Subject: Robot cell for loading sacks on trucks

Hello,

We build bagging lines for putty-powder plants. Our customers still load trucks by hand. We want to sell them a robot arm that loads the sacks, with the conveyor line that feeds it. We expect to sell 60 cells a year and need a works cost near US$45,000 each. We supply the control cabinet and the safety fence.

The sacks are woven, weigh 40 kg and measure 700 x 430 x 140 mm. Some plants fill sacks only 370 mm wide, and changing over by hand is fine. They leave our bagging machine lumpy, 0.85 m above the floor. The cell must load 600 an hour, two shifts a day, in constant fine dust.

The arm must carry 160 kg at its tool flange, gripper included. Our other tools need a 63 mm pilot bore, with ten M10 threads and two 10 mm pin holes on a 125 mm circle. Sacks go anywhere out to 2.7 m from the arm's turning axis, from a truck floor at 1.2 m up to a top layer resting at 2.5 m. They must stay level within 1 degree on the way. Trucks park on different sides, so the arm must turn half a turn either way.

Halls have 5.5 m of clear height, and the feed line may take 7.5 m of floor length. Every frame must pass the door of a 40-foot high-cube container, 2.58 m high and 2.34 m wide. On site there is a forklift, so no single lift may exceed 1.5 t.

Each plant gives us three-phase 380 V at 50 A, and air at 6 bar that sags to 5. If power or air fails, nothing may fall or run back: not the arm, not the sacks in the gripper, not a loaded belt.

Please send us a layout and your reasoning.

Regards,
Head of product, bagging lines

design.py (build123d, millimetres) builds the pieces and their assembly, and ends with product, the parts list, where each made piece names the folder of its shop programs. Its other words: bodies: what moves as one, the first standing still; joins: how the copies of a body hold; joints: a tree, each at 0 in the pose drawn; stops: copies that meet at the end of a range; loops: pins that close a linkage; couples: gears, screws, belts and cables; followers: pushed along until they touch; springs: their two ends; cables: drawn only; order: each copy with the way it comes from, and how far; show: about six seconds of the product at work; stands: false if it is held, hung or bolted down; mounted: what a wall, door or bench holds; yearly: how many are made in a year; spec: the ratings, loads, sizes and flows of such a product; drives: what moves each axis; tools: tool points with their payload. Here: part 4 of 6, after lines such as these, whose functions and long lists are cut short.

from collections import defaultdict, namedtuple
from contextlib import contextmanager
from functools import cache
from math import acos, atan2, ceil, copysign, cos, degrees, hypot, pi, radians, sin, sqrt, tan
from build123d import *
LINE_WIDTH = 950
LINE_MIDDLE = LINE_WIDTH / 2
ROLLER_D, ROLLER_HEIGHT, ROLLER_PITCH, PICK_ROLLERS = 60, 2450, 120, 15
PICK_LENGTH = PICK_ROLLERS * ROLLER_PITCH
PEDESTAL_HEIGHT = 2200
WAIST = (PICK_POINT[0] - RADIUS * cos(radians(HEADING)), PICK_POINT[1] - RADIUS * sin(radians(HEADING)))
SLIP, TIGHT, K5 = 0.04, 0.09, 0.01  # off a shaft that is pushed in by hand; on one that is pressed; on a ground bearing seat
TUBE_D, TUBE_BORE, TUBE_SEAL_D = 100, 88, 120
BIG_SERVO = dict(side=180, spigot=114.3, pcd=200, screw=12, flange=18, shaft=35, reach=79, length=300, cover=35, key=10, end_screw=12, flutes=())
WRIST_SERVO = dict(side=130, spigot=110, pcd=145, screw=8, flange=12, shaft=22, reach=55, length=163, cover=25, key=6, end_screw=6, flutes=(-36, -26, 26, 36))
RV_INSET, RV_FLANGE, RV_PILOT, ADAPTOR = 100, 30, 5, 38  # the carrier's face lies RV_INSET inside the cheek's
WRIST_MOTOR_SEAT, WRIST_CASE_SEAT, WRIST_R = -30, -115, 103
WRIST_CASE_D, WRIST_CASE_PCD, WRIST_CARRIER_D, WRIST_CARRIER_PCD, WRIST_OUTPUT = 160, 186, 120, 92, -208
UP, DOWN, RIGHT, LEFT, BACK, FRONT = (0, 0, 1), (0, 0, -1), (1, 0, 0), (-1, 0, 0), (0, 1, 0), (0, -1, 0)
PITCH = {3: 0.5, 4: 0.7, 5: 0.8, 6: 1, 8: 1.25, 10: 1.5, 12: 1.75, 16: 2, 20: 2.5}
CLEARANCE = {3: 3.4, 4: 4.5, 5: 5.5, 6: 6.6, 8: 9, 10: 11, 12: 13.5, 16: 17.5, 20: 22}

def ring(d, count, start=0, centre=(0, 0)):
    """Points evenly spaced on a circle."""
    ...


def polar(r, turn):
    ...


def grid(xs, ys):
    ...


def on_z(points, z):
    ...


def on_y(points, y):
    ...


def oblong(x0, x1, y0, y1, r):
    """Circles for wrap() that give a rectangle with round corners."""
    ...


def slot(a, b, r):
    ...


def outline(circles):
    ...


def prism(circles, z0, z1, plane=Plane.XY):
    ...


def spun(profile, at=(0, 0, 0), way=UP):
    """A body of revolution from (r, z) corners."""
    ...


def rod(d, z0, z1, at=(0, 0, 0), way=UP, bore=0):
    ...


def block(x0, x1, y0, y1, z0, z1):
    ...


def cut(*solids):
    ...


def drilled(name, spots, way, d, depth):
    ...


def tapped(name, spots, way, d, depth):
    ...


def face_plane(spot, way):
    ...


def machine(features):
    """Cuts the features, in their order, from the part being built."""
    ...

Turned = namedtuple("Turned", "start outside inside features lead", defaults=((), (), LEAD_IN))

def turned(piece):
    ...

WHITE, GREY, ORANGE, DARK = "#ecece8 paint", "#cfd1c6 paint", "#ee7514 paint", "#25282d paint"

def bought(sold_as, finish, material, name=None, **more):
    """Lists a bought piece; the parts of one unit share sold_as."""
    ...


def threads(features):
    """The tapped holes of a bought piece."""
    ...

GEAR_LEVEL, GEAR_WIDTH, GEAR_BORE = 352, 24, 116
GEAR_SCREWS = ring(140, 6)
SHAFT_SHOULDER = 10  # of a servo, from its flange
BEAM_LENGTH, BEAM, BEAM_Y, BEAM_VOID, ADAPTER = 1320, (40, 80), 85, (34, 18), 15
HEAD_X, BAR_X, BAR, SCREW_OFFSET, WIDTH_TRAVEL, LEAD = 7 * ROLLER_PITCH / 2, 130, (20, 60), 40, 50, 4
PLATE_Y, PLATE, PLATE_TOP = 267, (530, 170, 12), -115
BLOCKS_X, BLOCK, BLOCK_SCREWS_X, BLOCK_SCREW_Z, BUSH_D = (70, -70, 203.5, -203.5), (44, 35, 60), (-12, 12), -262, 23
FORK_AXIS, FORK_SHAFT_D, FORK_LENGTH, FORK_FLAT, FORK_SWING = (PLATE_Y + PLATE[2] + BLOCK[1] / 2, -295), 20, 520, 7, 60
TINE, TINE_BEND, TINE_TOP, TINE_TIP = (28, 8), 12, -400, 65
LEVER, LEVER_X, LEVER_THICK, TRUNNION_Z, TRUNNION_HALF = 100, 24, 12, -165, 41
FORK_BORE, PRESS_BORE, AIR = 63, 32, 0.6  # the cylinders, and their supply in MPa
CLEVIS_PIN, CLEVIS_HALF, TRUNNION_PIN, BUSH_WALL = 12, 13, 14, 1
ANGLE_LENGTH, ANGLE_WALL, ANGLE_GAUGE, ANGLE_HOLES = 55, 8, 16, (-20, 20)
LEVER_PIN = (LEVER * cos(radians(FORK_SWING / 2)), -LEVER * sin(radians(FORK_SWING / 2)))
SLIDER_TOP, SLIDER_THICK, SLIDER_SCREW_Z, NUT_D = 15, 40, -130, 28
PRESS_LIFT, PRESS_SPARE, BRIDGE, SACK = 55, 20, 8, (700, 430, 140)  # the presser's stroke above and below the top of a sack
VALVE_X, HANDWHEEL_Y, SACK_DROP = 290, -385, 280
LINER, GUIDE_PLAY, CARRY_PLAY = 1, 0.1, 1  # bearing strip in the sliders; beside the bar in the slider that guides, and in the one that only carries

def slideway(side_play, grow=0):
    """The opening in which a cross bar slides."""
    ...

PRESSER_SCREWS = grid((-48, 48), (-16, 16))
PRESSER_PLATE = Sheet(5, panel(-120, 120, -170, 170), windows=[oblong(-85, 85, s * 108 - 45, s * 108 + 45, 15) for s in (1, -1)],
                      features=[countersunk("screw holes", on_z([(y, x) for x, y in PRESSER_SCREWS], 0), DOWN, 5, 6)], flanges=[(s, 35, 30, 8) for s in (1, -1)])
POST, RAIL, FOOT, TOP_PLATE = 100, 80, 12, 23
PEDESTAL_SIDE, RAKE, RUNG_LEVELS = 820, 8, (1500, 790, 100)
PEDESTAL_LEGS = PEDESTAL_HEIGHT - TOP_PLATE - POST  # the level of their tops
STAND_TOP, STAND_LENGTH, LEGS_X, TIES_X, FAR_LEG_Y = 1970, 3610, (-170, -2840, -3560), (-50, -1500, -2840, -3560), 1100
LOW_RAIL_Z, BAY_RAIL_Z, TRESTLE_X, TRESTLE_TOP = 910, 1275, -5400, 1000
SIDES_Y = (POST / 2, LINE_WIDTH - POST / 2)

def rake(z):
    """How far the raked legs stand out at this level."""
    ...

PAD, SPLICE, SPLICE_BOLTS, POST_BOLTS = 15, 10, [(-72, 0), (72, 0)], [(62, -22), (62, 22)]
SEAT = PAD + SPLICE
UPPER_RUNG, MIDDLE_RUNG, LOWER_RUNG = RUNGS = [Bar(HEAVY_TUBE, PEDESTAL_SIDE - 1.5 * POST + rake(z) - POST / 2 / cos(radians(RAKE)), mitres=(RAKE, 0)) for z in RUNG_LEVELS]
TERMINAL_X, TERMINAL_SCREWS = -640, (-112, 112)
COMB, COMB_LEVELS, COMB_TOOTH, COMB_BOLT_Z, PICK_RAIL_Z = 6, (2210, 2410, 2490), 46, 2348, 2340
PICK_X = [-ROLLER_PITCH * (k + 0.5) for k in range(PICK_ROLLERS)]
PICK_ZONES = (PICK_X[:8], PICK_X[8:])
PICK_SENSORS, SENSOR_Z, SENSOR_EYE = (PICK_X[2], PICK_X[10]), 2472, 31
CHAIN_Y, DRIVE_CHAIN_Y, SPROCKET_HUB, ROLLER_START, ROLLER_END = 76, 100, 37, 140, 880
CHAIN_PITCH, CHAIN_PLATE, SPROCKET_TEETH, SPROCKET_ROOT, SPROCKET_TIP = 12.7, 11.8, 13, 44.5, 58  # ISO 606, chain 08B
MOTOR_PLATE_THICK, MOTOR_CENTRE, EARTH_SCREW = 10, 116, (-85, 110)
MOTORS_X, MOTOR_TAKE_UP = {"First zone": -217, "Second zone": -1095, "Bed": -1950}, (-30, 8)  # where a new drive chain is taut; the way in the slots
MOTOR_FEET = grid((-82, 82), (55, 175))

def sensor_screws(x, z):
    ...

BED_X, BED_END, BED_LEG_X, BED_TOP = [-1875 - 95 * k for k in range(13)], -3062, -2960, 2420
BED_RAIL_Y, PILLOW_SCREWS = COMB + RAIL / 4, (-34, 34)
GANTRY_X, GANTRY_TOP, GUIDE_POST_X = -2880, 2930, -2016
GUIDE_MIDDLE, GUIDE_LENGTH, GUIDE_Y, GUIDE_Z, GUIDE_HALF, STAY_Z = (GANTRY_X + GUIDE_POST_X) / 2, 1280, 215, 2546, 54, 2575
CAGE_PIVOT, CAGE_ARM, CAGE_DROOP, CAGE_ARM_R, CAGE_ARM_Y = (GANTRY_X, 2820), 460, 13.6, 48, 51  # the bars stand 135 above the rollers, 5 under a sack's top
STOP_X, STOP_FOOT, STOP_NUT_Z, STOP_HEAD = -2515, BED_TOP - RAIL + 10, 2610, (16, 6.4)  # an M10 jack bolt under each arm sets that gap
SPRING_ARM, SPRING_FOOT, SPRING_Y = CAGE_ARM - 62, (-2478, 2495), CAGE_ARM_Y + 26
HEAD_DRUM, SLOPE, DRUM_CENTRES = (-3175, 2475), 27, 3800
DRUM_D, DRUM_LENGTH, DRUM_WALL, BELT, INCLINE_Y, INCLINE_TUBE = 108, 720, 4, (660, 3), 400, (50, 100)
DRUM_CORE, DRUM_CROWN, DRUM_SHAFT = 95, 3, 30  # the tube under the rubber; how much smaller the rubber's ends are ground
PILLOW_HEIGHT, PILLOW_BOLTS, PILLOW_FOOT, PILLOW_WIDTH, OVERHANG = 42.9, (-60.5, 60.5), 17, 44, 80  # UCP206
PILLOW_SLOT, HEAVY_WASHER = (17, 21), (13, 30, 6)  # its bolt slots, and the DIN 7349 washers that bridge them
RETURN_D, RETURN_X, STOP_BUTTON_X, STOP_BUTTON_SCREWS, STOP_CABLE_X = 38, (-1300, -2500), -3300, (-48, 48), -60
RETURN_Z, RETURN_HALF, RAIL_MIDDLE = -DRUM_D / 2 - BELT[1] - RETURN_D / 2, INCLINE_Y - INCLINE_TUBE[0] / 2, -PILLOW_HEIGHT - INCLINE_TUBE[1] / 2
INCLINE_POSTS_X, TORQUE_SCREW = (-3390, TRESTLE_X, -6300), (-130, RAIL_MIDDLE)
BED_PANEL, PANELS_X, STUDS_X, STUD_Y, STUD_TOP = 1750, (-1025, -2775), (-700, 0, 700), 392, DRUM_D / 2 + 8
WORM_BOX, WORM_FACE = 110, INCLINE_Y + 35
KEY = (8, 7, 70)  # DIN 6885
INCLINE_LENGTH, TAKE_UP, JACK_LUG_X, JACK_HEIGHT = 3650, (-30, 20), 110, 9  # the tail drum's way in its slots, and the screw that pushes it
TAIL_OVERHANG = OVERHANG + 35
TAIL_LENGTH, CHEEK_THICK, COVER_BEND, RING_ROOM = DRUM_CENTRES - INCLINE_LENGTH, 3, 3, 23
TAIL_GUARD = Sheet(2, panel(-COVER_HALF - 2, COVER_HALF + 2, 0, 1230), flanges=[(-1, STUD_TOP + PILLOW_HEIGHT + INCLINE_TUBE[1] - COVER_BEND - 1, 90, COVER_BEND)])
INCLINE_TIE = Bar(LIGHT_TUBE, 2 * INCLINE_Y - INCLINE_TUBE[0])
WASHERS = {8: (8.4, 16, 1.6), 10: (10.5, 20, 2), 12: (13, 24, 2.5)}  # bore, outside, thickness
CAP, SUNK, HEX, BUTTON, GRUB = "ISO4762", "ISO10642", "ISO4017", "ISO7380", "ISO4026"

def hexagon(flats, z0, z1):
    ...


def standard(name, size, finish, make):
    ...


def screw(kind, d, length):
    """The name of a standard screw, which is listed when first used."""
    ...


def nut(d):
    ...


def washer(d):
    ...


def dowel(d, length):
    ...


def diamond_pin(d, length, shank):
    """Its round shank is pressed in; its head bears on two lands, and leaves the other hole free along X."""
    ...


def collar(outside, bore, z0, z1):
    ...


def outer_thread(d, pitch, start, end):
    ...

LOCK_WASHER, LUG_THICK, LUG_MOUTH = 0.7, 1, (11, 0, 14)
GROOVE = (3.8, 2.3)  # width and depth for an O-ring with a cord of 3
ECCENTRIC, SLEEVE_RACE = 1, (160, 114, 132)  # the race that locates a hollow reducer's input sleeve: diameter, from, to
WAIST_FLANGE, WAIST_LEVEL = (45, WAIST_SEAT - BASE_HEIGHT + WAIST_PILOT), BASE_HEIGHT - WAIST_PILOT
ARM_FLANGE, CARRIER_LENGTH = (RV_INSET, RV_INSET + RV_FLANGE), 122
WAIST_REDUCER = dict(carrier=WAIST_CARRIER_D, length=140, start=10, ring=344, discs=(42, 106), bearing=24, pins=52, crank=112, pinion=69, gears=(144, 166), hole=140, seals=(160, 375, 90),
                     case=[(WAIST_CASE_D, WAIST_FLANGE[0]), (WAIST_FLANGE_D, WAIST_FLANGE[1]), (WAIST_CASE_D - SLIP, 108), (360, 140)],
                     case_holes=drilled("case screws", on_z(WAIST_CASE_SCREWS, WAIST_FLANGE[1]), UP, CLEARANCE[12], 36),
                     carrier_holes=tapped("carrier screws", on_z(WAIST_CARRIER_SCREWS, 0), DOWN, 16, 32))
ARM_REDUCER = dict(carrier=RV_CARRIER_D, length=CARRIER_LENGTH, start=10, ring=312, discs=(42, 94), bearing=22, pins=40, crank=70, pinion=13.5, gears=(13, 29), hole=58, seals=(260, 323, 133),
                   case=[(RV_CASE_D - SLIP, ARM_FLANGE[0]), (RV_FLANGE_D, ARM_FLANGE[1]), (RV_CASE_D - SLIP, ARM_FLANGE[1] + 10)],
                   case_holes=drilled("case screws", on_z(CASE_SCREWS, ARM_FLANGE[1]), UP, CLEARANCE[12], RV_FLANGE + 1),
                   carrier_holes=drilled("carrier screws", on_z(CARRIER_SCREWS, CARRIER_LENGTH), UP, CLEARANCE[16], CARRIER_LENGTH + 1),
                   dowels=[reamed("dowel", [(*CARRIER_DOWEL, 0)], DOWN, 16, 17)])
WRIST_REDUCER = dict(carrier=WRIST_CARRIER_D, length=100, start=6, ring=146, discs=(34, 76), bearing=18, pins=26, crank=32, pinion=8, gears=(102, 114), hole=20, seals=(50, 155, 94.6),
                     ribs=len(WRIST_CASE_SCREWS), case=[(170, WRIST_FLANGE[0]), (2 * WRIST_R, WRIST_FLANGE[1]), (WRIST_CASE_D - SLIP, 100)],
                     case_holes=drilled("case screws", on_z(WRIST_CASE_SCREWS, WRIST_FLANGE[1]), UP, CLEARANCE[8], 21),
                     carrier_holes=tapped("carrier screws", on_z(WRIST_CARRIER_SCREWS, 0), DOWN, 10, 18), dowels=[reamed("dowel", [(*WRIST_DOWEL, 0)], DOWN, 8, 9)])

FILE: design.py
def reducer(name, size, sold_as, kilograms, pinion, keyed=None):
    """Lists the parts of a reducer; gives those that stay with its case and those that turn with its carrier."""
    d, (low, high), (gear_low, gear_high), holes = size["carrier"], size["discs"], size["gears"], size["carrier_holes"]
    pin_ring, pin, journal, throw = (d + size["ring"]) / 2 + 2, d / 27.5, round(d / 10), round(d / 7)
    cranks, spur, middle, top = ring(2 * size["crank"], 3), 2 * (size["crank"] - size["pinion"]) - 0.5, (low + high) / 2, size["case"][-1][1]
    bolt, (face_ring, spigot_ring, ring_level) = round(holes.d * 0.95), size["seals"]
    pillars = lambda r, shift=0: [[(x + shift, y, r) for x, y, _ in holes.spots[k::3]] for k in range(3)]

    def part(title, finish, share, **more):
        return bought(sold_as, finish, "steel", f"{name} {title}", grams=round(1000 * kilograms * share), **more)

    @part("case", WHITE, 0.29)
    def make_case():
        with BuildPart() as case:
            add(turned(Turned(size["start"], size["case"], [(size["ring"], low), (pin_ring, high), (size["ring"], top)], [size["case_holes"]])))
            add([rod(pin, low + 1, high - 1, (x, y, 0)) for x, y in ring(pin_ring, size["pins"])])
            barrel, flange = size["case"][0]
            for k in range(size.get("ribs", 0)):
                add(Rot(0, 0, 360 * k / size["ribs"]) * prism(oblong(barrel / 2 - 5, barrel / 2 + 5, -7, 7, 3), size["start"] + 2, flange + 1))
            cut(rod(spigot_ring + 6, ring_level, ring_level + GROOVE[0], bore=spigot_ring + 0.4))
        return case.part

    @part("carrier", "steel", 0.385, threads=threads([holes]))
    def make_carrier():
        with BuildPart() as carrier:
            add([collar(d - SLIP, size["hole"], 0, low), collar(d - SLIP, size["hole"], high, size["length"])])
            add([prism(pillar, low, high) for pillar in pillars(bolt)])
            cut(*[rod(journal, -1 if gear_low < low else low - size["bearing"], size["length"] + 1, (x, y, 0)) for x, y in cranks])
            if gear_low < low:
                cut(*[rod(spur + 3, -1, gear_high + 2, (x, y, 0)) for x, y in cranks])
            if not keyed:
                cut(rod(SLEEVE_RACE[0] + 0.08, SLEEVE_RACE[1] - 0.1, SLEEVE_RACE[2] + 0.1))
            cut(rod(face_ring + 2 * GROOVE[0], -1, GROOVE[1], bore=face_ring))
            machine([holes, *size.get("dowels", ())])
        return carrier.part

    @part("disc", "steel", 0.09)
    def make_disc():
        across = pin_ring - pin - 2 * ECCENTRIC - 0.6
        with BuildPart() as disc:
            with BuildSketch() as sketch:
                Circle(across / 2)
                with Locations(*ring(across + 0.4 * pin, size["pins"] - 1)):
                    Circle(0.6 * pin, mode=Mode.SUBTRACT)
                with Locations(*cranks):
                    Circle(throw / 2, mode=Mode.SUBTRACT)
                Circle(size["hole"] / 2 + ECCENTRIC, mode=Mode.SUBTRACT)
                add([outline(pillar) for pillar in pillars(bolt + 2 * ECCENTRIC)], mode=Mode.SUBTRACT)
            extrude(sketch.sketch, middle - low - 1)
        return disc.part

    @part("crankshaft", "steel", 0.02)
    def make_crankshaft():
        with BuildPart() as crankshaft:
            add(rod(journal, min(gear_low, low - size["bearing"]), max(gear_high, high + size["bearing"])))
            add([rod(throw, z, z + middle - low - 1, (s * ECCENTRIC, 0, 0)) for z, s in ((low + 0.5, 1), (middle + 0.5, -1))])
            add(collar(spur, 0, gear_low, gear_high))
        return crankshaft.part

    @bought(sold_as, "steel", "steel", f"{name} input gear", threads=threads(pinion.features))
    def make_input_gear():
        with BuildPart() as gear:
            add(turned(pinion))
            if keyed:
                cut(block(0, keyed["shaft"] / 2 + 3.3, -keyed["key"] / 2, keyed["key"] / 2, pinion.inside[0][1], pinion.inside[1][1] + 1))
        return gear.part

    part("main bearing", "steel", 0.03)(lambda: collar(size["ring"], d + 0.04, 0, size["bearing"]))
    part("oil seal", "black rubber", 0.005)(lambda: collar(size["ring"], d, size["start"], low - size["bearing"] - 1))
    with_case = [("case", Pos()), ("main bearing", Pos(0, 0, low - size["bearing"])), ("main bearing", Pos(0, 0, high)), ("oil seal", Pos())]
    with_carrier = [("carrier", Pos()), ("disc", Pos(ECCENTRIC, 0, low + 0.5)), ("disc", Pos(-ECCENTRIC, 0, middle + 0.5)), *[("crankshaft", Pos(x, y)) for x, y in cranks]]
    return [[(f"{name} {title}", at) for title, at in parts] for parts in (with_case, with_carrier)]


def input_gear(size, motor, flange):
    """A reducer's input gear, drawn onto the motor's keyed shaft by one screw; flange is the level of the motor's."""
    floor, top = flange - motor["reach"] - 1, flange - SHAFT_SHOULDER
    return Turned(size["gears"][0], [(2 * size["pinion"], floor - 6), (motor["shaft"] + 16, top)], [(CLEARANCE[motor["end_screw"]], floor), (motor["shaft"], top)])


SLEEVE_TOP = GEAR_LEVEL - WAIST_LEVEL
WAIST_SLEEVE = Turned(100, [(2 * WAIST_REDUCER["pinion"], SLEEVE_RACE[1]), (SLEEVE_RACE[0], SLEEVE_RACE[2]), (2 * WAIST_REDUCER["pinion"], SLEEVE_TOP - 16), (156, SLEEVE_TOP), (GEAR_BORE - SLIP, SLEEVE_TOP + 18)], [(TUBE_D + 6, SLEEVE_TOP + 18)],
                      [tapped("gear screws", on_z(GEAR_SCREWS, SLEEVE_TOP), UP, 6, 13)])
ARM_MOTOR_LEVEL, WRIST_MOTOR_LEVEL = ARM_FLANGE[1] + ADAPTOR, WRIST_MOTOR_SEAT - WRIST_OUTPUT
WAIST_RATIO, ARM_RATIO, WRIST_RATIO = 35.61, 171, 81
WAIST_REDUCER_PARTS = reducer("Waist reducer", WAIST_REDUCER, f"hollow cycloidal reducer 320C, {WAIST_RATIO}:1", 80, WAIST_SLEEVE)
ARM_REDUCER_PARTS = reducer("Arm reducer", ARM_REDUCER, f"cycloidal reducer 450E, {ARM_RATIO}:1", 66, input_gear(ARM_REDUCER, BIG_SERVO, ARM_MOTOR_LEVEL), BIG_SERVO)
WRIST_REDUCER_PARTS = reducer("Wrist reducer", WRIST_REDUCER, f"cycloidal reducer 780 N m, {WRIST_RATIO}:1", 13, input_gear(WRIST_REDUCER, WRIST_SERVO, WRIST_MOTOR_LEVEL), WRIST_SERVO)


# ================================================================ what is bought for the gripper
T_NUT_HOLE = [tapped("screw", [(0, 0, 4)], DOWN, 8, 7)]


@bought("T-nut M8 for slot 8", "zinc steel", "steel", "T-nut", threads=threads(T_NUT_HOLE))
def make_t_nut():
    with BuildPart() as nut:
        with BuildSketch(Plane.YZ) as section:
            Polygon((-8, 4), (8, 4), (8, 7), (4.4, 11), (-4.4, 11), (-8, 7), align=None)
        extrude(section.sketch, 11, both=True)
        machine(T_NUT_HOLE)
    return nut.part


@bought("end cap for profile 40 x 80", "#c9ccce plastic", "PA6")
def make_beam_cap():
    with BuildPart() as cap:
        add(prism(oblong(-BEAM[0] / 2, BEAM[0] / 2, -BEAM[1] / 2, BEAM[1] / 2, 2), 0, 4))
        add(block(-(BEAM_VOID[0] + TIGHT) / 2, (BEAM_VOID[0] + TIGHT) / 2, -BEAM_VOID[1] / 2, BEAM_VOID[1] / 2, -12, 0))
    return cap.part


def liner(name, side_play):
    @bought(f"steel-backed PTFE bearing strip {LINER} x {SLIDER_THICK}, cut to length and wrapped", "blackened steel", "steel", name)
    def make_liner():
        with BuildPart() as strip:
            add(prism(slideway(side_play, LINER - 0.03), -SLIDER_THICK / 2, SLIDER_THICK / 2))
            cut(prism(slideway(side_play), -SLIDER_THICK, SLIDER_THICK))
        return strip.part


liner("Nut slider liner", GUIDE_PLAY)
liner("Plain slider liner", CARRY_PLAY)
LEAD_SCREW_SET = f"lead screw Tr16 x {LEAD}, right and left hand, with two bronze nuts"
NUT_SEAT = 3


@bought(LEAD_SCREW_SET, "steel", "steel")
def make_lead_screw():
    with BuildPart() as spindle:
        add(turned(Turned(-PLATE_Y - 11, [(12 - SLIP, 0.1 - PLATE_Y), (16, PLATE_Y - 0.1), (12 - SLIP, 10 - HANDWHEEL_Y)])))
        cut(block(5, 7, -6, 6, -HANDWHEEL_Y - 20, 11 - HANDWHEEL_Y))
    return spindle.part


@bought(LEAD_SCREW_SET, "bronze", "phosphor bronze")
def make_lead_nut():
    seat = drilled("seat of the set screw", [(NUT_D / 2, 0, 0)], RIGHT, 6.1, NUT_SEAT)
    return turned(Turned(-SLIDER_THICK / 2, [(NUT_D - SLIP, SLIDER_THICK / 2)], [(16.1, SLIDER_THICK / 2)], [seat]))


@bought("knurled thumb screw DIN 464 M5 x 20", "zinc steel", "steel", threads=outer_thread(5, PITCH[5], (0, 0, 0), (0, 0, -20)))
def make_lock_screw():
    return turned(Turned(-20, [(5, 0), (10, 7.5), (20, 11.5)]))


WHEEL_SCREW = [tapped("set screw", [(14, 0, -8)], RIGHT, 5, 9)]


@bought("three-spoke handwheel 110, bore 12", "black plastic", "bakelite", threads=threads(WHEEL_SCREW), grams=180)
def make_handwheel():
    with BuildPart() as wheel:
        add([Solid.make_torus(48.5, 6.5, Plane.XY.offset(4)), rod(28, -16, 10)])
        add([Rot(0, 0, turn) * block(10, 46, -4, 4, 1, 7) for turn in (60, 180, 300)])
        cut(rod(12, -17, 11))
        machine(WHEEL_SCREW)
    return wheel.part


@bought("plain bush 20 x 23 x 30, PTFE lined", "bronze", "phosphor bronze")
def make_fork_bush():
    return collar(BUSH_D + 0.06, FORK_SHAFT_D + 0.08, -15, 15)


def plain_bush(name, bore, length):
    @bought(f"plain bush {bore} x {bore + 2 * BUSH_WALL} x {length}, PTFE lined", "bronze", "phosphor bronze", name)
    def make_bush():
        return collar(bore + 2 * BUSH_WALL + 0.06, bore + SLIP, 0, length)


plain_bush("Lever bush", CLEVIS_PIN, LEVER_THICK)
plain_bush("Trunnion bush", TRUNNION_PIN, ANGLE_WALL)
CLIP, CLIP_SEAT = (9, 18.5, 1.1), CLEVIS_HALF + 0.3  # DIN 6799: groove, outside, thickness
standard("Clevis clip", f"DIN6799 {CLIP[0]}", "blackened steel", lambda: rod(CLIP[1], 0, CLIP[2], bore=CLIP[0]) - block(0, CLIP[1], -0.4 * CLIP[0], 0.4 * CLIP[0], -1, 2))


@bought(f"hardened clevis pin {CLEVIS_PIN} x {2 * CLEVIS_HALF} with head and clip groove", "zinc steel", "steel")
def make_clevis_pin():
    shank, groove_end = CLEVIS_PIN - SLIP, CLIP_SEAT + CLIP[2] + 0.05
    return turned(Turned(-CLEVIS_HALF - 3, [(18, -CLEVIS_HALF), (shank, CLIP_SEAT), (CLIP[0], groove_end), (shank, groove_end + 3)], lead=0.3))


FORK_STROKE = -2 * LEVER_PIN[1]
FORK_CYLINDER = f"pneumatic cylinder {FORK_BORE} x {FORK_STROKE:.0f} with front trunnion, rod clevis and two reed switches, {AIR} MPa"
FORK_TORQUE, PRESS_FORCE = int(AIR * pi / 4 * FORK_BORE ** 2 * LEVER_PIN[0] / 1000), int(AIR * pi / 4 * PRESS_BORE ** 2)
CLEVIS_Z, PORT_TURN = FORK_AXIS[1] + LEVER_PIN[1] - TRUNNION_Z, -25
PORT_WAY, FORK_PORTS, REED_SWITCHES = (*polar(1, PORT_TURN), 0), [(*polar(34, PORT_TURN), z) for z in (42, 170)], (72, 136)


@bought(FORK_CYLINDER, "stainless steel", "aluminium", grams=1400)
def make_fork_cylinder():
    half = TRUNNION_HALF - 0.3
    with BuildPart() as cylinder:
        add(turned(Turned(-30, [(38, -18), (72, 52), (68, 156), (72, 184)])))
        add([prism(oblong(-half, half, -38, 38, 8), -12, 12), rod(TRUNNION_PIN - SLIP, -half - ANGLE_WALL - 1, half + ANGLE_WALL + 1, way=RIGHT)])
        add([rod(14, -1, 16, port, PORT_WAY) for port in FORK_PORTS])
        for z in REED_SWITCHES:
            add([rod(70, z - 5, z + 5), Rot(0, 0, PORT_TURN) * block(32, 44, -5, 5, z - 13, z + 13)])
        cut(rod(FORK_BORE, 44, 64 + FORK_STROKE), rod(20.1, -31, 45))
    return cylinder.part


@bought(FORK_CYLINDER, "chrome", "steel", grams=600)
def make_fork_piston():
    with BuildPart() as piston:
        add([rod(20, CLEVIS_Z + 30, 50), rod(FORK_BORE - 0.1, 44, 64), hexagon(22, CLEVIS_Z + 36, CLEVIS_Z + 44)])
        add(prism([(0, CLEVIS_Z, 13), (9, CLEVIS_Z + 32, 4), (-9, CLEVIS_Z + 32, 4)], -CLEVIS_HALF, CLEVIS_HALF, Plane.YZ))
        cut(block(-LEVER_THICK / 2 - 0.3, LEVER_THICK / 2 + 0.3, -15, 15, CLEVIS_Z - 15, CLEVIS_Z + 28), rod(CLEVIS_PIN, -14, 14, (0, 0, CLEVIS_Z), RIGHT))
    return piston.part


PRESS_CYLINDER = f"guided pneumatic cylinder {PRESS_BORE} x {PRESS_LIFT + PRESS_SPARE}, {AIR} MPa"
PRESS_TOP, PRESS_FOOT = -BAR[1] - BRIDGE, TINE_TOP + SACK[2] + PRESSER_PLATE.thickness
PRESS_BOTTOM = PRESS_FOOT + 12 + PRESS_LIFT
PRESS_PISTON, PRESS_RODS = PRESS_BOTTOM + 12 + PRESS_SPARE, (-36, 0, 36)
PRESS_BODY_HOLES = [tapped("bridge screws", on_z(PRESSER_SCREWS, PRESS_TOP), UP, 6, 14)]
PRESS_FOOT_HOLES = [tapped("plate screws", on_z(PRESSER_SCREWS, PRESS_FOOT), DOWN, 5, 12)]
PRESS_PORTS = [(-13, 24, PRESS_TOP - 25), (13, 24, PRESS_BOTTOM + 14)]


@bought(PRESS_CYLINDER, "aluminium", "aluminium", grams=1300, threads=threads(PRESS_BODY_HOLES))
def make_press_cylinder():
    with BuildPart() as cylinder:
        add(prism(oblong(-56, 56, -24, 24, 4), PRESS_BOTTOM, PRESS_TOP))
        add([rod(12, 0, 14, port, BACK) for port in PRESS_PORTS])
        cut(rod(PRESS_BORE, PRESS_BOTTOM + 12, PRESS_PISTON + 8 + PRESS_LIFT), *[rod(16.1, PRESS_BOTTOM - 1, PRESS_TOP - 3, (x, 0, 0)) for x in PRESS_RODS])
        machine(PRESS_BODY_HOLES)
    return cylinder.part


@bought(PRESS_CYLINDER, "chrome", "steel", grams=950, threads=threads(PRESS_FOOT_HOLES))
def make_press_piston():
    with BuildPart() as piston:
        add(prism(oblong(-55, 55, -22, 22, 4), PRESS_FOOT, PRESS_FOOT + 12))
        add([rod(16, PRESS_FOOT + 6, PRESS_PISTON + 8, (x, 0, 0)) for x in PRESS_RODS])
        add(rod(PRESS_BORE - 0.1, PRESS_PISTON, PRESS_PISTON + 8))
        machine(PRESS_FOOT_HOLES)
    return piston.part


VALVES = (-55, -33, -11, 11, 33, 55)

@bought("IO-Link valve terminal, six bistable 5/2 valves 24 V 1 W with pilot checks and speed controls, and eight sensor inputs", "#e4e4e0 plastic", "aluminium", grams=900)
def make_valve_block():
    with BuildPart() as valves:
        add([prism(oblong(-22, 22, -BEAM_Y - 15, BEAM_Y + 15, 5), 0, 10), block(-34, 34, -68, 68, 2, 34)])
        add([block(-30, 30, y - 10, y + 10, 34, 66) for y in VALVES])
        add([rod(13, 66, 80, (x, y, 0)) for x, y in grid((-16, 16), VALVES)])
        cut(*[rod(CLEARANCE[8], -1, 11, (0, y, 0)) for y in (-BEAM_Y, BEAM_Y)])
    return valves.part


@bought("woven sack of putty powder, 40 kg", "#d41f45 plastic", "PP", grams=40000, prop=True)
def make_sack():
    with BuildPart() as sack:
        Box(*SACK, align=(Align.CENTER, Align.CENTER, Align.MIN))
        fillet(sack.edges(), 0.42 * SACK[2])
    return sack.part


# ================================================================ what is bought for the conveyors
def sprocket(z):
    """Teeth for 08B chain."""
    flanks = [(SPROCKET_ROOT, -8), (SPROCKET_TIP, -3), (SPROCKET_TIP, 3), (SPROCKET_ROOT, 8)]
    corners = [p for tooth in zip(*[ring(d, SPROCKET_TEETH, turn) for d, turn in flanks]) for p in tooth]
    return Solid.extrude(Face(Wire.make_polygon(on_z(corners, z - 3.5))), (0, 0, 7))


def roller_shell(bore):
    """A conveyor roller with two sprockets; z is the y of the line."""
    start, end = ROLLER_START, ROLLER_END
    with BuildPart() as roller:
        add(turned(Turned(CHAIN_Y - 10, [(SPROCKET_HUB, start), (ROLLER_D, end)], [(bore, start + 20), (ROLLER_D - 4, end - 20), (bore, end)])))
        add([sprocket(y) - rod(bore, 0, LINE_WIDTH) for y in (CHAIN_Y, DRIVE_CHAIN_Y)])
    return roller.part


PICK_ROLLER = "conveyor roller 60 x 740 with ball bearings, double sprocket 08B and fixed spindle"
SPINDLE_HOLES = [tapped("screw", [(0, 0, y)], way, 10, 20) for y, way in ((COMB, DOWN), (LINE_WIDTH - COMB, UP))]


@bought(PICK_ROLLER, "zinc steel", "steel")
def make_pick_roller():
    return roller_shell(15.1)


@bought(PICK_ROLLER, "steel", "steel", threads=threads(SPINDLE_HOLES))
def make_roller_spindle():
    return turned(Turned(COMB, [(20, CHAIN_Y - 10.2), (15, ROLLER_END + 0.2), (20, LINE_WIDTH - COMB)], features=SPINDLE_HOLES))


@bought("conveyor roller 60 x 740 with double sprocket 08B and live shaft", "zinc steel", "steel")
def make_bed_roller():
    with BuildPart() as roller:
        add(roller_shell(20))
        add(turned(Turned(COMB + 4, [(15, BED_RAIL_Y + 24), (20, LINE_WIDTH - BED_RAIL_Y - 24), (15, LINE_WIDTH - COMB - 4)])))
    return roller.part


def pillow_block(height, boss, width, bolts, screw_size, foot, bore):
    """A housing about Z that stands on y = -height."""
    half = bolts[1] + screw_size + 4
    with BuildPart() as housing:
        add([collar(boss, 0, -width / 2, width / 2), block(-half, half, -height, foot - height, 1 - width / 2, width / 2 - 1)])
        add(block(2 - boss / 2, boss / 2 - 2, -height, 0, 3 - width / 2, width / 2 - 3))
        cut(rod(bore, -width, width), *[rod(CLEARANCE[screw_size], -height - 1, 0, (x, 0, 0), BACK) for x in bolts])
    return housing.part


# The bed rollers' shafts slide in their bearings until the set screws are tightened, so the rails may stand 5 off their place each.
BED_BEARING, BED_RING_SCREW = "pillow block with self-aligning ball insert, bore 15", [tapped("set screw", [(0, 12, 15)], BACK, 4, 5.5)]


@bought(BED_BEARING, "black paint", "zinc")
def make_bed_pillow_block():
    return pillow_block(ROLLER_HEIGHT - BED_TOP, 46, 22, PILLOW_SCREWS, 6, 8, 24.06)


@bought(BED_BEARING, "steel", "steel", threads=threads(BED_RING_SCREW))
def make_bed_bearing_ring():
    return turned(Turned(-11, [(24, 19)], [(15, 19)], BED_RING_SCREW))


DRUM_BEARING = "pillow block ball bearing UCP206"
RING_SCREW = [tapped("set screw", [(0, 21, 26)], BACK, 6, 7)]


@bought(DRUM_BEARING, "#39506b paint", "cast iron", grams=1000)
def make_drum_pillow_block():
    wide, long = PILLOW_SLOT
    with BuildPart() as housing:
        add(pillow_block(PILLOW_HEIGHT, 80, PILLOW_WIDTH, PILLOW_BOLTS, 12, PILLOW_FOOT, 42.06))
        with BuildSketch(Plane.XZ) as slots:
            with Locations(grid(PILLOW_BOLTS, [0])):
                SlotOverall(long, wide)
        extrude(slots.sketch, PILLOW_HEIGHT, mode=Mode.SUBTRACT)
    return housing.part


@bought("heavy washer DIN 7349 M12, {} x {} x {}".format(*HEAVY_WASHER), "zinc steel", "steel")
def make_heavy_washer():
    bore, outside, thick = HEAVY_WASHER
    return rod(outside, 0, thick, bore=bore)


@bought(DRUM_BEARING, "steel", "steel", threads=threads(RING_SCREW))
def make_drum_bearing_ring():
    return turned(Turned(-PILLOW_WIDTH / 2 - 1, [(42, 31)], [(DRUM_SHAFT, 31)], RING_SCREW))


@bought(f"rubber drum lagging {DRUM_D} x {DRUM_LENGTH}, bonded on and ground to a crown", "black rubber", "rubber NBR")
def make_drum_lagging():
    inner, end, half = DRUM_CORE / 2 + 0.03, (DRUM_D - DRUM_CROWN) / 2, DRUM_LENGTH / 2
    return spun([(inner, -half), (end, -half), (DRUM_D / 2, -half / 2), (DRUM_D / 2, half / 2), (end, half), (inner, half)])


RETURN_ROLLER = f"conveyor roller {RETURN_D} x 730 with ball bearings and fixed spindle"
RETURN_HOLES = [tapped("screw", [(0, 0, way[2] * RETURN_HALF)], way, 8, 20) for way in (UP, DOWN)]


@bought(RETURN_ROLLER, "zinc steel", "steel")
def make_return_roller():
    half = RETURN_HALF - 10
    return turned(Turned(-half, [(RETURN_D, half)], [(12.1, 15 - half), (RETURN_D - 3, half - 15), (12.1, half)]))


@bought(RETURN_ROLLER, "steel", "steel", threads=threads(RETURN_HOLES))
def make_return_spindle():
    return turned(Turned(-RETURN_HALF, [(16, 9.8 - RETURN_HALF), (12, RETURN_HALF - 9.8), (16, RETURN_HALF)], features=RETURN_HOLES))


def roller_chain(name, centres):
    """Each loop wraps half of both its sprockets, and its centres suit an even number of links."""
    @bought(f"roller chain 08B-1, {ceil(2 * centres / CHAIN_PITCH + SPROCKET_TEETH)} links with its connecting link", "blackened steel", "steel", name, grams=round(0.68 * (2 * centres + SPROCKET_TEETH * CHAIN_PITCH)))
    def make_chain():
        loop = lambda r, half: prism(slot((0, 0), (centres, 0), r), -half, half)
        pins = CHAIN_PITCH / 2 / sin(pi / SPROCKET_TEETH)
        with BuildPart() as chain:
            add(loop(pins + CHAIN_PLATE / 2, 6))
            cut(loop(pins - CHAIN_PLATE / 2, 7), loop(SPROCKET_TIP / 2, 3.8))
        return chain.part


DRIVE_RISE = ROLLER_HEIGHT - STAND_TOP - MOTOR_PLATE_THICK - MOTOR_CENTRE
ZONES = {"First zone": PICK_ZONES[0], "Second zone": PICK_ZONES[1], "Bed": BED_X}
for _name, _xs in ZONES.items():
    roller_chain(f"{_name} drive chain", hypot(_xs[0] - MOTORS_X[_name], DRIVE_RISE))
roller_chain("Pick chain", ROLLER_PITCH)
roller_chain("Bed chain", BED_X[0] - BED_X[1])


def finned(d, z0, z1, at=(0, 0, 0), way=UP):
    """The ribbed frame of an induction motor."""
    corners = [p for rib in zip(ring(d - 18, 20, -4), ring(d, 20, -1.5), ring(d, 20, 1.5), ring(d - 18, 20, 4)) for p in rib]
    return Plane(at, z_dir=way) * Solid.extrude(Face(Wire.make_polygon(on_z(corners, z0))), (0, 0, z1 - z0))


def grille(r, z0, z1, plane):
    """The air slots in the end of a fan cowl."""
    rows = [(sqrt(r * r - y * y), y) for y in (k * r / 3.5 for k in range(-3, 4))]
    return [prism(slot((-x, y), (x, y), 3), z0, z1, plane) for x, y in rows]


GEARMOTOR = "foot-mounted helical geared motor 380 V 0.75 kW, 140 rpm, 48 N m, with sprocket 08B"
GEARMOTOR_BOX = (95, 260, 40)  # where its cable enters


@bought(GEARMOTOR, "#3a4048 paint", "cast iron", grams=19000)
def make_gearmotor():
    across = Plane(origin=(0, 0, 0), x_dir=RIGHT, z_dir=FRONT)
    with BuildPart() as motor:
        add(prism([(-58, 22 - MOTOR_CENTRE, 10), (58, 22 - MOTOR_CENTRE, 10), (0, 8, 74)], -200, -34, across))
        add([block(-98, 98, y - 20, y + 20, -MOTOR_CENTRE, 15 - MOTOR_CENTRE) for y in sorted({y for _, y in MOTOR_FEET})])
        add([rod(84, 22, 40, way=BACK), rod(170, 200, 222, way=BACK), finned(158, 222, 425, way=BACK), rod(160.06, 425, 440, way=BACK), block(60, 120, GEARMOTOR_BOX[1], 350, -10, 70)])
        cut(rod(25.1, 21, 120, way=BACK), *[rod(CLEARANCE[10], -MOTOR_CENTRE - 1, 16 - MOTOR_CENTRE, (x, y, 0)) for x, y in MOTOR_FEET])
    return motor.part


@bought(GEARMOTOR, "#d9dad6 paint", "steel", grams=500)
def make_gearmotor_fan_cover():
    with BuildPart() as cover:
        add(spun([(0, 440), (80, 440), (80, 425), (83, 425), (83, 515), (68, 535), (0, 535)], way=BACK))
        cut(*grille(58, 525, 536, face_plane((0, 0, 0), BACK)))
    return cover.part


@bought(GEARMOTOR, "steel", "steel", grams=900)
def make_gearmotor_shaft():
    with BuildPart() as shaft:
        add([rod(25, -14, 119.8), rod(SPROCKET_HUB, -10, 21.8), sprocket(0)])
    return shaft.part


WORM_GEARMOTOR = "hollow-shaft worm geared brake motor 380 V 1.1 kW, 93 rpm, 90 N m, with 24 V spring-applied brake of 8 N m and torque arm"
WORM_AXIS, WORM_COWL, WORM_CABLE = 63, 290, (-250, -WORM_BOX / 2 - 50, -10)


@bought(WORM_GEARMOTOR, "#8d9291 paint", "aluminium", grams=17000)
def make_worm_gearmotor():
    across, worm = Plane(origin=(0, 0, 0), x_dir=RIGHT, z_dir=FRONT), (0, -WORM_BOX / 2, WORM_AXIS)
    with BuildPart() as motor:
        add(prism(oblong(-72, 72, -72, WORM_AXIS + 42, 12), 0, WORM_BOX, across))
        cut(*[prism(oblong(x - 14, x + 14, z - 14, z + 14, 5), WORM_BOX - 14, WORM_BOX + 1, across) for x, z in grid((-48, 48), (-48, 81))])
        cut(rod(96, WORM_BOX - 8, WORM_BOX + 1, way=FRONT, bore=66))
        add([across * Pos(x, z) * hexagon(10, WORM_BOX - 9, WORM_BOX - 3) for x, z in ring(81, 6)])  # the side cover's screws
        add([rod(58, 70, 77, worm, RIGHT), rod(80, 70, 100, worm, LEFT), rod(126, 100, 116, worm, LEFT), finned(126, 116, WORM_COWL, worm, LEFT)])
        add(spun([(0, WORM_COWL), (64, WORM_COWL), (64, 350), (52, 366), (0, 366)], worm, LEFT))
        cut(spun([(0, WORM_COWL + 4), (62, WORM_COWL + 4), (62, 349), (51, 364), (0, 364)], worm, LEFT), *grille(44, 360, 367, face_plane(worm, LEFT)))
        add(block(WORM_CABLE[0] - 40, WORM_CABLE[0] + 40, WORM_CABLE[1] - 25, WORM_CABLE[1] + 40, WORM_CABLE[2], WORM_AXIS))
        add(prism([(*TORQUE_SCREW, 18), (-48, -48, 22)], INCLINE_Y + INCLINE_TUBE[0] / 2 - WORM_FACE, 2, across))
        cut(rod(45.1, -20, WORM_BOX + 1, way=FRONT), rod(104, WORM_BOX / 2 - 14.2, WORM_BOX / 2 + 14.2, way=FRONT), rod(CLEARANCE[10], -20, 3, (TORQUE_SCREW[0], 0, TORQUE_SCREW[1]), FRONT))
    return motor.part


@bought(WORM_GEARMOTOR, "blackened steel", "steel", grams=1300)
def make_worm_brake():
    return turned(Turned(WORM_COWL + 4, [(102, WORM_COWL + 8), (84, WORM_COWL + 15), (102, WORM_COWL + 46)], [(24, WORM_COWL + 46)]))


@bought(WORM_GEARMOTOR, "steel", "steel")
def make_worm_hollow_shaft():
    with BuildPart() as shaft:
        add([collar(45, DRUM_SHAFT, INCLINE_Y + PILLOW_WIDTH / 2 + 1 - WORM_FACE, WORM_BOX + 2), collar(100, 43, WORM_BOX / 2 - 14, WORM_BOX / 2 + 14)])
        cut(block(-KEY[0] / 2, KEY[0] / 2, 0, DRUM_SHAFT / 2 + 3.3, -20, WORM_BOX + 3))
    return shaft.part


@bought(f"parallel key DIN 6885 A {KEY[0]} x {KEY[1]} x {KEY[2]}", "steel", "steel")
def make_drum_key():
    return prism(slot((KEY[0] / 2 - KEY[2] / 2, 0), (KEY[2] / 2 - KEY[0] / 2, 0), KEY[0] / 2), -4, KEY[1] - 4)


@bought(f"rough-top PVC conveyor belt {BELT[0]} x {BELT[1]}, spliced in place", "#14543a plastic", "rubber")
def make_incline_belt():
    loop = lambda r, half: prism(slot((-DRUM_CENTRES, 0), (0, 0), r), -half, half)
    with BuildPart() as belt:
        add(loop(DRUM_D / 2 + BELT[1], BELT[0] / 2))
        cut(loop(DRUM_D / 2, BELT[0]))
    return belt.part


@bought("diffuse photoelectric sensor 24 V 30 mA, PNP", "black plastic", "ABS", grams=30)
def make_sack_sensor():
    with BuildPart() as sensor:
        add(prism(oblong(-11, 11, -8, SENSOR_EYE + 11, 3), 0, 13))
        cut(rod(12, -1, 1, (0, SENSOR_EYE, 0)), *[rod(CLEARANCE[3], -1, 15, (x, y, 0)) for x, y in sensor_screws(0, 0)])
    return sensor.part


@bought("emergency stop button with two opening contacts, in a box IP65", "#f2c200 plastic", "PC", grams=200)
def make_stop_button():
    with BuildPart() as button:
        add([prism(oblong(-36, 36, -36, 36, 6), 0, 55), prism(oblong(-56, 56, -9, 9, 5), 0, 4)])
        add(turned(Turned(55, [(26, 72), (40, 86)])))
        cut(*[rod(CLEARANCE[4], -1, 5, (x, 0, 0)) for x in STOP_BUTTON_SCREWS])
    return button.part


GLANDS = [-84 + 21 * k for k in range(9)]


@bought("terminal box IP65, 200 x 80 x 60, with glands, earth bar and a multi-pole inlet for the 380 V supply and the 24 V lines", "#c8cac6 plastic", "PC", grams=600)
def make_terminal_box():
    with BuildPart() as box:
        add([prism(oblong(-100, 100, -40, 40, 6), 0, 60), prism(oblong(-122, 122, -10, 10, 5), 0, 4)])
        add([rod(17, 0, 16, (x, 40, 30), BACK) for x in GLANDS])
        add(rod(36, 60, 85, bore=30))
        cut(*[rod(CLEARANCE[4], -1, 5, (x, 0, 0)) for x in TERMINAL_SCREWS])
    return box.part


# ================================================================ where everything stands, in the order of assembly
PLACES, BODIES = defaultdict(list), defaultdict(list, frame=[])
JOINS, JOINTS, LOOPS, COUPLES, FOLLOWERS, STOPS, SPRINGS, DRIVES, ORDER = [], [], [], [], [], [], [], [], [[]]


def numbers(vector, places=3):
    return [round(v, places) + 0.0 for v in vector]


def facing(spot, way, x=None):
    """A place with its Z along way."""
    return (Plane(spot, x_dir=x, z_dir=way) if x else face_plane(spot, way)).location


@contextmanager
def aside(name):
    """What is put together in this block is built on a bench, and goes in later as one."""
    ORDER.append([])
    yield ["@" + name]
    steps = ORDER.pop()
    ORDER[-1].append({"group": name, "steps": steps})


def join(kind, piece, *others):
    JOINS.extend([piece, other, kind] for other in others)


class Link:
    """A body, and a frame in it in which places and directions are given."""

    def __init__(self, body, frame):
        self.body, self.frame = body, frame

    def __mul__(self, shift):
        return Link(self.body, self.frame * shift)

    def on(self, body):
        return Link(body, self.frame)

    def point(self, *spot):
        return numbers((self.frame * Pos(*spot)).position)

    def way(self, way):
        return numbers((self.frame * Pos(*way)).position - self.frame.position, 6)

    def place(self, name, at=Pos()):
        PLACES[name].append(self.frame * at)
        BODIES[self.body].append(f"{name}-{len(PLACES[name])}")
        return BODIES[self.body][-1]

    def step(self, copies, come=None, travel=150, **how):
        if isinstance(come, list):
            how["path"] = [self.way(move) for move in come]
        elif come:
            how.update({"from": self.way(come), "travel": travel})
        ORDER[-1].append({"put": copies, **how})
        return copies

    def put(self, name, at=Pos(), come=None, travel=150, **joins):
        copy, = self.step([self.place(name, at)], come, travel)
        for kind, others in joins.items():
            join(kind, copy, *others)
        return copy

    def screws(self, kind, d, length, spots, way, travel=0):
        return self.step([self.place(screw(kind, d, length), facing(spot, way)) for spot in spots], way, length + 5 + travel)

    def washers(self, d, spots, way, travel=10):
        """Gives the spots on top of them."""
        self.step([self.place(washer(d), facing(spot, way)) for spot in spots], way, travel)
        return [Vector(spot) + Vector(way) * WASHERS[d][2] for spot in spots]

    def dowels(self, d, length, spots, way, host):
        """Presses them half their length into host."""
        join("press", host, *self.step([self.place(dowel(d, length), facing(spot, way) * Pos(0, 0, -length / 2)) for spot in spots], way, length))

    def diamond_pins(self, d, length, shank, spots, way, host, centre=(0, 0)):
        """Presses their shanks into host, each with its relief toward the pilot or dowel at centre."""
        places = [facing(spot, way, (spot[0] - centre[0], spot[1] - centre[1], 0)) * Pos(0, 0, -shank) for spot in spots]
        join("press", host, *self.step([self.place(diamond_pin(d, length, shank), at) for at in places], way, length))

    def nuts(self, d, spots, way, travel=15):
        return self.step([self.place(nut(d), facing(spot, way)) for spot in spots], way, travel)

    def member(self, name, start, way, come, *others, side=None):
        """Welds in a sawn length that runs from start along way; side is its own Z."""
        return self.put(name, facing(start, side or (BACK if way[2] else UP), way), come, 200, weld=others)

    def joint(self, name, parent, kind="hinge", axis=UP, **more):
        JOINTS.append({"name": name, "type": kind, "on": parent.body, "moves": self.body, "at": self.point(), "axis": self.way(axis), **more})

    def loop(self, other, axis=UP):
        LOOPS.append({"between": [self.body, other.body], "at": self.point(), "axis": self.way(axis)})


FLOOR = Link("frame", Pos())
PEDESTAL = FLOOR * Pos(*WAIST)
INCLINE = FLOOR * Pos(HEAD_DRUM[0], LINE_MIDDLE, HEAD_DRUM[1]) * Rot(0, -SLOPE, 0)
NEAR, FAR = FLOOR * Pos(0, 0, 0), FLOOR * Pos(0, LINE_WIDTH, 0)
SIDES = ((NEAR, 1), (FAR, -1))  # each side of the line, and the sign of y toward its middle
TERMINALS = FLOOR * facing((TERMINAL_X, POST, STAND_TOP - POST / 2), BACK, LEFT)
STAND_EARTH = FLOOR * Pos(MOTORS_X["First zone"], 0, STAND_TOP + MOTOR_PLATE_THICK) * Pos(*EARTH_SCREW)
STOP_BUTTON = INCLINE * facing((STOP_BUTTON_X, -INCLINE_Y - INCLINE_TUBE[0] / 2, RAIL_MIDDLE), FRONT, RIGHT)
STOP_GROMMET = INCLINE * facing((STOP_CABLE_X, -INCLINE_Y, RAIL_MIDDLE - INCLINE_TUBE[1] / 2), DOWN, RIGHT)
FEET = []
# The pads' places: Z out of what they are welded to, X toward a post's bolts.
PICK_SEATS, BED_SEATS, HEAD_SEATS = ([side * facing((x, s * y, STAND_TOP), UP, way or (0, s, 0)) for side, s in SIDES for x, way in spots] for y, spots in (
    (COMB + RAIL / 2, ((-RAIL / 2, None), (RAIL / 2 - PICK_LENGTH, RIGHT))), (COMB + RAIL / 2, ((BED_LEG_X, RIGHT),)), (LINE_MIDDLE - INCLINE_Y - RAIL / 4, ((INCLINE_POSTS_X[0], RIGHT),))))
STAY_SEATS = [FLOOR * facing((LEGS_X[0], y, STAND_TOP - POST / 2), way, UP) for y, way in ((FAR_LEG_Y + POST / 2, BACK), (WAIST[1] - PEDESTAL_SIDE / 2, FRONT))]
TRESTLE_SEAT = FLOOR * facing((LEGS_X[2] - POST / 2, FAR_LEG_Y, LOW_RAIL_Z), LEFT, UP)


def bolt_down(seats, bolts):
    for seat in seats:
        seat.screws(HEX, 12, 25, seat.washers(12, on_z(bolts, SEAT), UP), UP)


def footed(link, name, x, y, way=UP, shift=0):
    """A foot plate and the leg that is welded to it."""
    FEET.append(link.put("Foot plate", Pos(x, y), UP))
    return link.member(name, (x, y, FOOT), way, UP, FEET[-1])


def weld_pedestal():
    edge, slant = (PEDESTAL_SIDE - POST) / 2, (sin(radians(RAKE)), 0, cos(radians(RAKE)))
    straight = [footed(PEDESTAL, "Pedestal leg", edge, y) for y in (-edge, edge)]
    raked = [footed(PEDESTAL, "Raked leg", -edge - rake(FOOT), y, slant) for y in (-edge, edge)]
    for z, rung, name in list(zip(RUNG_LEVELS, RUNGS, ("Upper rung", "Middle rung", "Lower rung")))[::-1]:
        for k, y in enumerate((-edge, edge)):
            PEDESTAL.member(name, (edge - POST / 2 - rung.length, y, z), RIGHT, (0, y / edge, 0), straight[k], raked[k], side=FRONT)
        PEDESTAL.member("Pedestal tie", (edge, POST / 2 - edge, z), BACK, RIGHT, *straight)
        PEDESTAL.member("Pedestal tie", (-edge - rake(z), POST / 2 - edge, z), BACK, LEFT, *raked, side=slant)
    level = PEDESTAL_LEGS + POST / 2
    beams = [PEDESTAL.member("Pedestal beam", (-PEDESTAL_SIDE / 2, y, level), RIGHT, UP, straight[k], raked[k]) for k, y in enumerate((-edge, edge))]
    ties = [PEDESTAL.member("Pedestal tie", (x, POST / 2 - edge, level), BACK, UP, *beams) for x in (-edge, edge)]
    STAY_SEATS[1].put("Splice pad", come=UP, travel=40, weld=straight[:1])
    return PEDESTAL.put("Pedestal plate", Pos(0, 0, PEDESTAL_HEIGHT - TOP_PLATE), UP, weld=beams + ties)


def weld_stand():
    lines, level = (SIDES_Y[0], FAR_LEG_Y), STAND_TOP - POST / 2
    near, far = ([footed(FLOOR, "Stand leg", x, y) for x in LEGS_X] for y in lines)
    for x, pair in zip(LEGS_X, zip(near, far)):
        FLOOR.member("Low tie", (x, POST, LOW_RAIL_Z), BACK, UP, *pair)
    for y, legs in zip(lines, (near, far)):
        FLOOR.member("Low rail", (LEGS_X[1] + POST / 2, y, LOW_RAIL_Z), RIGHT, UP, *legs[:2])
        FLOOR.member("Bay rail", (LEGS_X[2] + POST / 2, y, BAY_RAIL_Z), RIGHT, (0, 1 if legs is far else -1, 0), *legs[1:])
    outriggers = [FLOOR.member("Outrigger", (x, LINE_WIDTH, level), BACK, UP, leg) for x, leg in zip(LEGS_X, far)]
    rails = [FLOOR.member("Stand rail", (-STAND_LENGTH, y, level), RIGHT, UP, *under) for y, under in zip(SIDES_Y, (near, outriggers))]
    for x in TIES_X:
        FLOOR.member("Stand tie", (x, POST, level), BACK, UP, *rails)
    for x in MOTORS_X.values():
        FLOOR.put("Motor plate", Pos(x, 0, STAND_TOP), UP, weld=rails)
    for seat in PICK_SEATS + BED_SEATS + HEAD_SEATS:
        seat.put("Post pad", come=UP, travel=40, weld=[rails[seat.point()[1] > LINE_MIDDLE]])
    for seat, host in ((STAY_SEATS[0], outriggers[0]), (TRESTLE_SEAT, far[2])):
        seat.put("Splice pad", come=UP, travel=40, weld=[host])
    with aside("stay") as group:
        stay = STAY_SEATS[0].put("Pedestal stay", facing((0, 0, SEAT), RIGHT, UP))
        for seat in STAY_SEATS:
            seat.put("Splice plate", Pos(0, 0, PAD), DOWN, 40, weld=[stay])
    FLOOR.step(group, RIGHT, 200)
    bolt_down(STAY_SEATS, SPLICE_BOLTS)
    return rails[0]


def footed_post(name, seat, x, y, rail):
    """A post under a rail, and the foot that is bolted to a pad."""
    post = FLOOR.member(name, (x, y, STAND_TOP + SEAT), UP, DOWN, rail)
    seat.put("Post foot", Pos(0, 0, PAD), DOWN, 40, weld=[post])


def weld_conveyors():
    pick_rails, bed_rails, gantry, ties = [], [], [], []
    with aside("conveyor frame") as group:
        for k, (side, s) in enumerate(SIDES):
            y, inward, outward = s * (COMB + RAIL / 2), (0, s, 0), (0, -s, 0)
            pick_rails.append(side.member("Pick rail", (-PICK_LENGTH * (s > 0), y, PICK_RAIL_Z), (s, 0, 0), outward if ties else None, *ties, side=outward))
            ties = ties or [FLOOR.member("Pick tie", (x, COMB + RAIL, PICK_RAIL_Z), BACK, BACK, *pick_rails, side=RIGHT) for x in (-RAIL / 4, RAIL / 4 - PICK_LENGTH)]
            bed_rails.append(side.member("Bed rail", (BED_END, s * BED_RAIL_Y, BED_TOP - RAIL / 2), RIGHT, LEFT, pick_rails[-1]))
            for seat in PICK_SEATS[2 * k:2 * k + 2]:
                footed_post("Pick post", seat, *seat.point()[:2], pick_rails[-1])
            footed_post("Bed leg", BED_SEATS[k], *side.point(BED_LEG_X, s * BED_RAIL_Y, 0)[:2], bed_rails[-1])
            for name, x in (("Guide post", GUIDE_POST_X), ("Gantry post", GANTRY_X)):
                upright = side.member(name, (x, s * (COMB - RAIL / 4), BED_TOP - RAIL), UP, outward, bed_rails[-1], side=outward)
                side.member("Stay bush", (x, s * COMB, STAY_Z), inward, inward, upright)
            side.put("Pivot stud", facing((CAGE_PIVOT[0], 0, CAGE_PIVOT[1]), inward), inward, weld=[upright])
            side.member("Stop rod", (STOP_X, s * (CAGE_ARM_Y + 5), STOP_FOOT), UP, inward, bed_rails[-1])
            side.member("Spring post", (SPRING_FOOT[0], s * (CAGE_ARM_Y + 2.5), STOP_FOOT), UP, inward, bed_rails[-1], side=inward)
            gantry.append(upright)
        FLOOR.member("Bed tie", (BED_LEG_X, COMB + RAIL / 2, BED_TOP - 0.75 * RAIL), BACK, UP, *bed_rails)
        FLOOR.member("Gantry beam", (GANTRY_X, COMB - RAIL / 2, GANTRY_TOP - RAIL / 4), BACK, UP, *gantry)
        for name in ("End plate", "End skirt"):
            FLOOR.put(name, facing((0, 0, 0), RIGHT, BACK), RIGHT, weld=ties[:1] + pick_rails)
    FLOOR.step(group, UP, 200)
    bolt_down(PICK_SEATS + BED_SEATS, POST_BOLTS)


def weld_incline():
    rails, ends, ties, posts = [], [], [], []
    spans = [-300 - 800 * k for k in range(5)]
    tie = lambda x, come, *sides: INCLINE.member("Incline tie", (x, -INCLINE_TIE.length / 2, RAIL_MIDDLE - 30), BACK, come, *sides)
    with aside("incline") as group:
        for s, seat in zip((-1, 1), HEAD_SEATS):
            y = LINE_MIDDLE + s * INCLINE_Y
            rails.append(INCLINE.member("Incline rail", (-INCLINE_LENGTH, s * INCLINE_Y, RAIL_MIDDLE), RIGHT, BACK if ties else None, *ties))
            ties = ties or [tie(x, BACK, *rails) for x in spans]
            for x in RETURN_X:
                INCLINE.member("Rail sleeve", (x, s * RETURN_HALF, RETURN_Z), (0, s, 0), (0, s, 0), rails[-1])
            footed_post("Head post", seat, INCLINE_POSTS_X[0], y, rails[-1])
            posts.append(FLOOR.member("Trestle post", (TRESTLE_X, y, TRESTLE_TOP), UP, DOWN, rails[-1]))
            FEET.append(FLOOR.put("Foot plate", Pos(INCLINE_POSTS_X[2], y), DOWN, weld=[FLOOR.member("Tail post", (INCLINE_POSTS_X[2], y, FOOT), UP, DOWN, rails[-1])]))
            ends.append(INCLINE.member("Take up rail", (-DRUM_CENTRES - TAIL_OVERHANG, s * INCLINE_Y, RAIL_MIDDLE), RIGHT, UP, rails[-1]))
            INCLINE.member("Jack lug", (JACK_LUG_X - DRUM_CENTRES, s * INCLINE_Y, -PILLOW_HEIGHT), UP, UP, ends[-1], side=RIGHT)
            for x in [panel_x + stud for panel_x in PANELS_X for stud in STUDS_X]:
                INCLINE.member("Guide stud", (x, s * STUD_Y, -PILLOW_HEIGHT), UP, UP, rails[-1])
        ties.append(tie(20 - DRUM_CENTRES - TAIL_OVERHANG, UP, *ends))
        for s, end in zip((-1, 1), ends):
            INCLINE.put("Nip cheek", facing((-DRUM_CENTRES, s * RETURN_HALF + CHEEK_THICK * (s < 0), 0), FRONT, RIGHT), (0, -s, 0), 40, weld=[end])
        under = facing((-DRUM_CENTRES - TAIL_OVERHANG, 0, RAIL_MIDDLE - INCLINE_TUBE[1] / 2 - TAIL_GUARD.thickness), UP, FRONT)
        INCLINE.put("Tail guard", under, [(0, 0, -20), (-1150, 0, 0)], weld=ties[3:])
        for x in PANELS_X:
            INCLINE.put("Slider bed", facing((x, 0, DRUM_D / 2 - 0.3), DOWN, RIGHT), UP, 200, weld=rails)
        beam = FLOOR.member("Trestle beam", (TRESTLE_X, 0, TRESTLE_TOP - POST / 2), BACK, DOWN, *posts)
        for y in (SIDES_Y[0], FAR_LEG_Y):
            FEET.append(FLOOR.put("Foot plate", Pos(TRESTLE_X, y), DOWN, weld=[FLOOR.member("Trestle leg", (TRESTLE_X, y, FOOT), UP, DOWN, beam)]))
        TRESTLE_SEAT.put("Splice plate", Pos(0, 0, PAD), DOWN, 40, weld=[FLOOR.member("Trestle rail", (TRESTLE_X + POST / 2, FAR_LEG_Y, LOW_RAIL_Z), RIGHT, RIGHT, beam)])
    FLOOR.step(group, [(0, 0, 30), (-800, 0, 0)])
    bolt_down(HEAD_SEATS, POST_BOLTS)
    bolt_down([TRESTLE_SEAT], SPLICE_BOLTS)

def fit_rollers():
    """Comb plates, rollers, gearmotors and chains. Each zone is driven at its leading roller, and a short loop runs from each roller to the next."""
    for (side, s), y in zip(SIDES, (COMB, 0)):
        side.put("Comb plate", facing((0, y, 0), FRONT, RIGHT), (0, -s, 0), 60)
        side.screws(HEX, 8, 16, on_y(grid(PICK_X, [COMB_BOLT_Z]), 0), (0, -s, 0))
    for zone, xs in ZONES.items():
        name, shells = zone.lower(), []
        for k, x in enumerate(xs):
            axle = FLOOR * facing((x, 0, ROLLER_HEIGHT), BACK, RIGHT)
            roller = axle.on(f"{name} roller {k + 1}")
            roller.joint(roller.body, FLOOR)
            if xs is BED_X:
                with aside(roller.body) as group:
                    shells.append(roller.put("Bed roller"))
                    for side, s in SIDES:
                        seat = side * facing((x, s * BED_RAIL_Y, ROLLER_HEIGHT), (0, s, 0), (-s, 0, 0))
                        inner = seat.on(roller.body)
                        seat.step([seat.place("Bed pillow block"), inner.place("Bed bearing ring")], DOWN, 50)
                        inner.screws(GRUB, 4, 4, [(0, 11.5, BED_RING_SCREW[0].spots[0][2])], BACK)
                past_post = sum(copysign(65, x - post) for post in (GUIDE_POST_X, GANTRY_X) if abs(x - post) < 70)
                FLOOR.step(group, [(0, 0, 70), (past_post, 0, 150)])
            else:
                shells.append(roller.place("Pick roller"))
                FLOOR.step([shells[-1], axle.place("Roller spindle")], UP, 100)
        seat = FLOOR * Pos(MOTORS_X[zone], DRIVE_CHAIN_Y, ROLLER_HEIGHT - DRIVE_RISE)
        output = (seat * facing((0, 0, 0), BACK, RIGHT)).on(f"{name} drive")
        output.joint(name, FLOOR)
        motor, cover, shaft = seat.step([seat.place("Gearmotor"), seat.place("Gearmotor fan cover"), output.place("Gearmotor shaft")], [(0, 0, 5), (0, -800, 0)])
        join("press", cover, motor)
        seat.screws(HEX, 10, 40, on_z(MOTOR_FEET, 15 - MOTOR_CENTRE), UP)
        seat.nuts(10, seat.washers(10, on_z(MOTOR_FEET, -MOTOR_CENTRE - MOTOR_PLATE_THICK), DOWN, 1.3 * POST), DOWN, 1.3 * POST)
        DRIVES.append({"joint": name, "by": [motor, shaft], "rated": 48, "peak": 100, "speed": 840})
        chains = [seat.place(f"{zone} drive chain", facing((0, 0, 0), BACK, (xs[0] - MOTORS_X[zone], 0, DRIVE_RISE)))]
        chains += [FLOOR.place("Bed chain" if xs is BED_X else "Pick chain", facing((x, (CHAIN_Y, DRIVE_CHAIN_Y)[k % 2], ROLLER_HEIGHT), BACK, RIGHT)) for k, x in enumerate(xs[1:])]
        for k, (chain, shell, before) in enumerate(zip(chains, shells, [shaft, *shells])):
            FLOOR.step([chain], in_place="wound")  # laid on open and closed with its link
            COUPLES.append({"follows": f"{name} roller {k + 1}", "drive": f"{name} roller {k}" if k else name, "between": [shell, before], "belt": chain})
    for side, s in SIDES:
        side.screws(HEX, 10, 20, on_y(grid(PICK_X, [ROLLER_HEIGHT]), 0), (0, -s, 0))
        side.screws(CAP, 6, 16, [(x + shift, s * BED_RAIL_Y, BED_TOP + 8) for x in BED_X for shift in PILLOW_SCREWS], UP, 70)


SENSORS = []


def fit_earth_lug(seat):
    """A lug on a lock washer that bites into bare metal; gives the lug's top face."""
    seat.put("Earth lock washer", come=UP, travel=20)
    seat.put("Earth lug", Pos(0, 0, LOCK_WASHER), UP, 20)
    return seat * Pos(0, 0, LOCK_WASHER + LUG_THICK)


def fit_sensor(link):
    link.put("Sack sensor", come=UP, travel=30)
    link.screws(CAP, 3, 16, on_z(sensor_screws(0, 0), 13), UP)
    SENSORS.append(link)
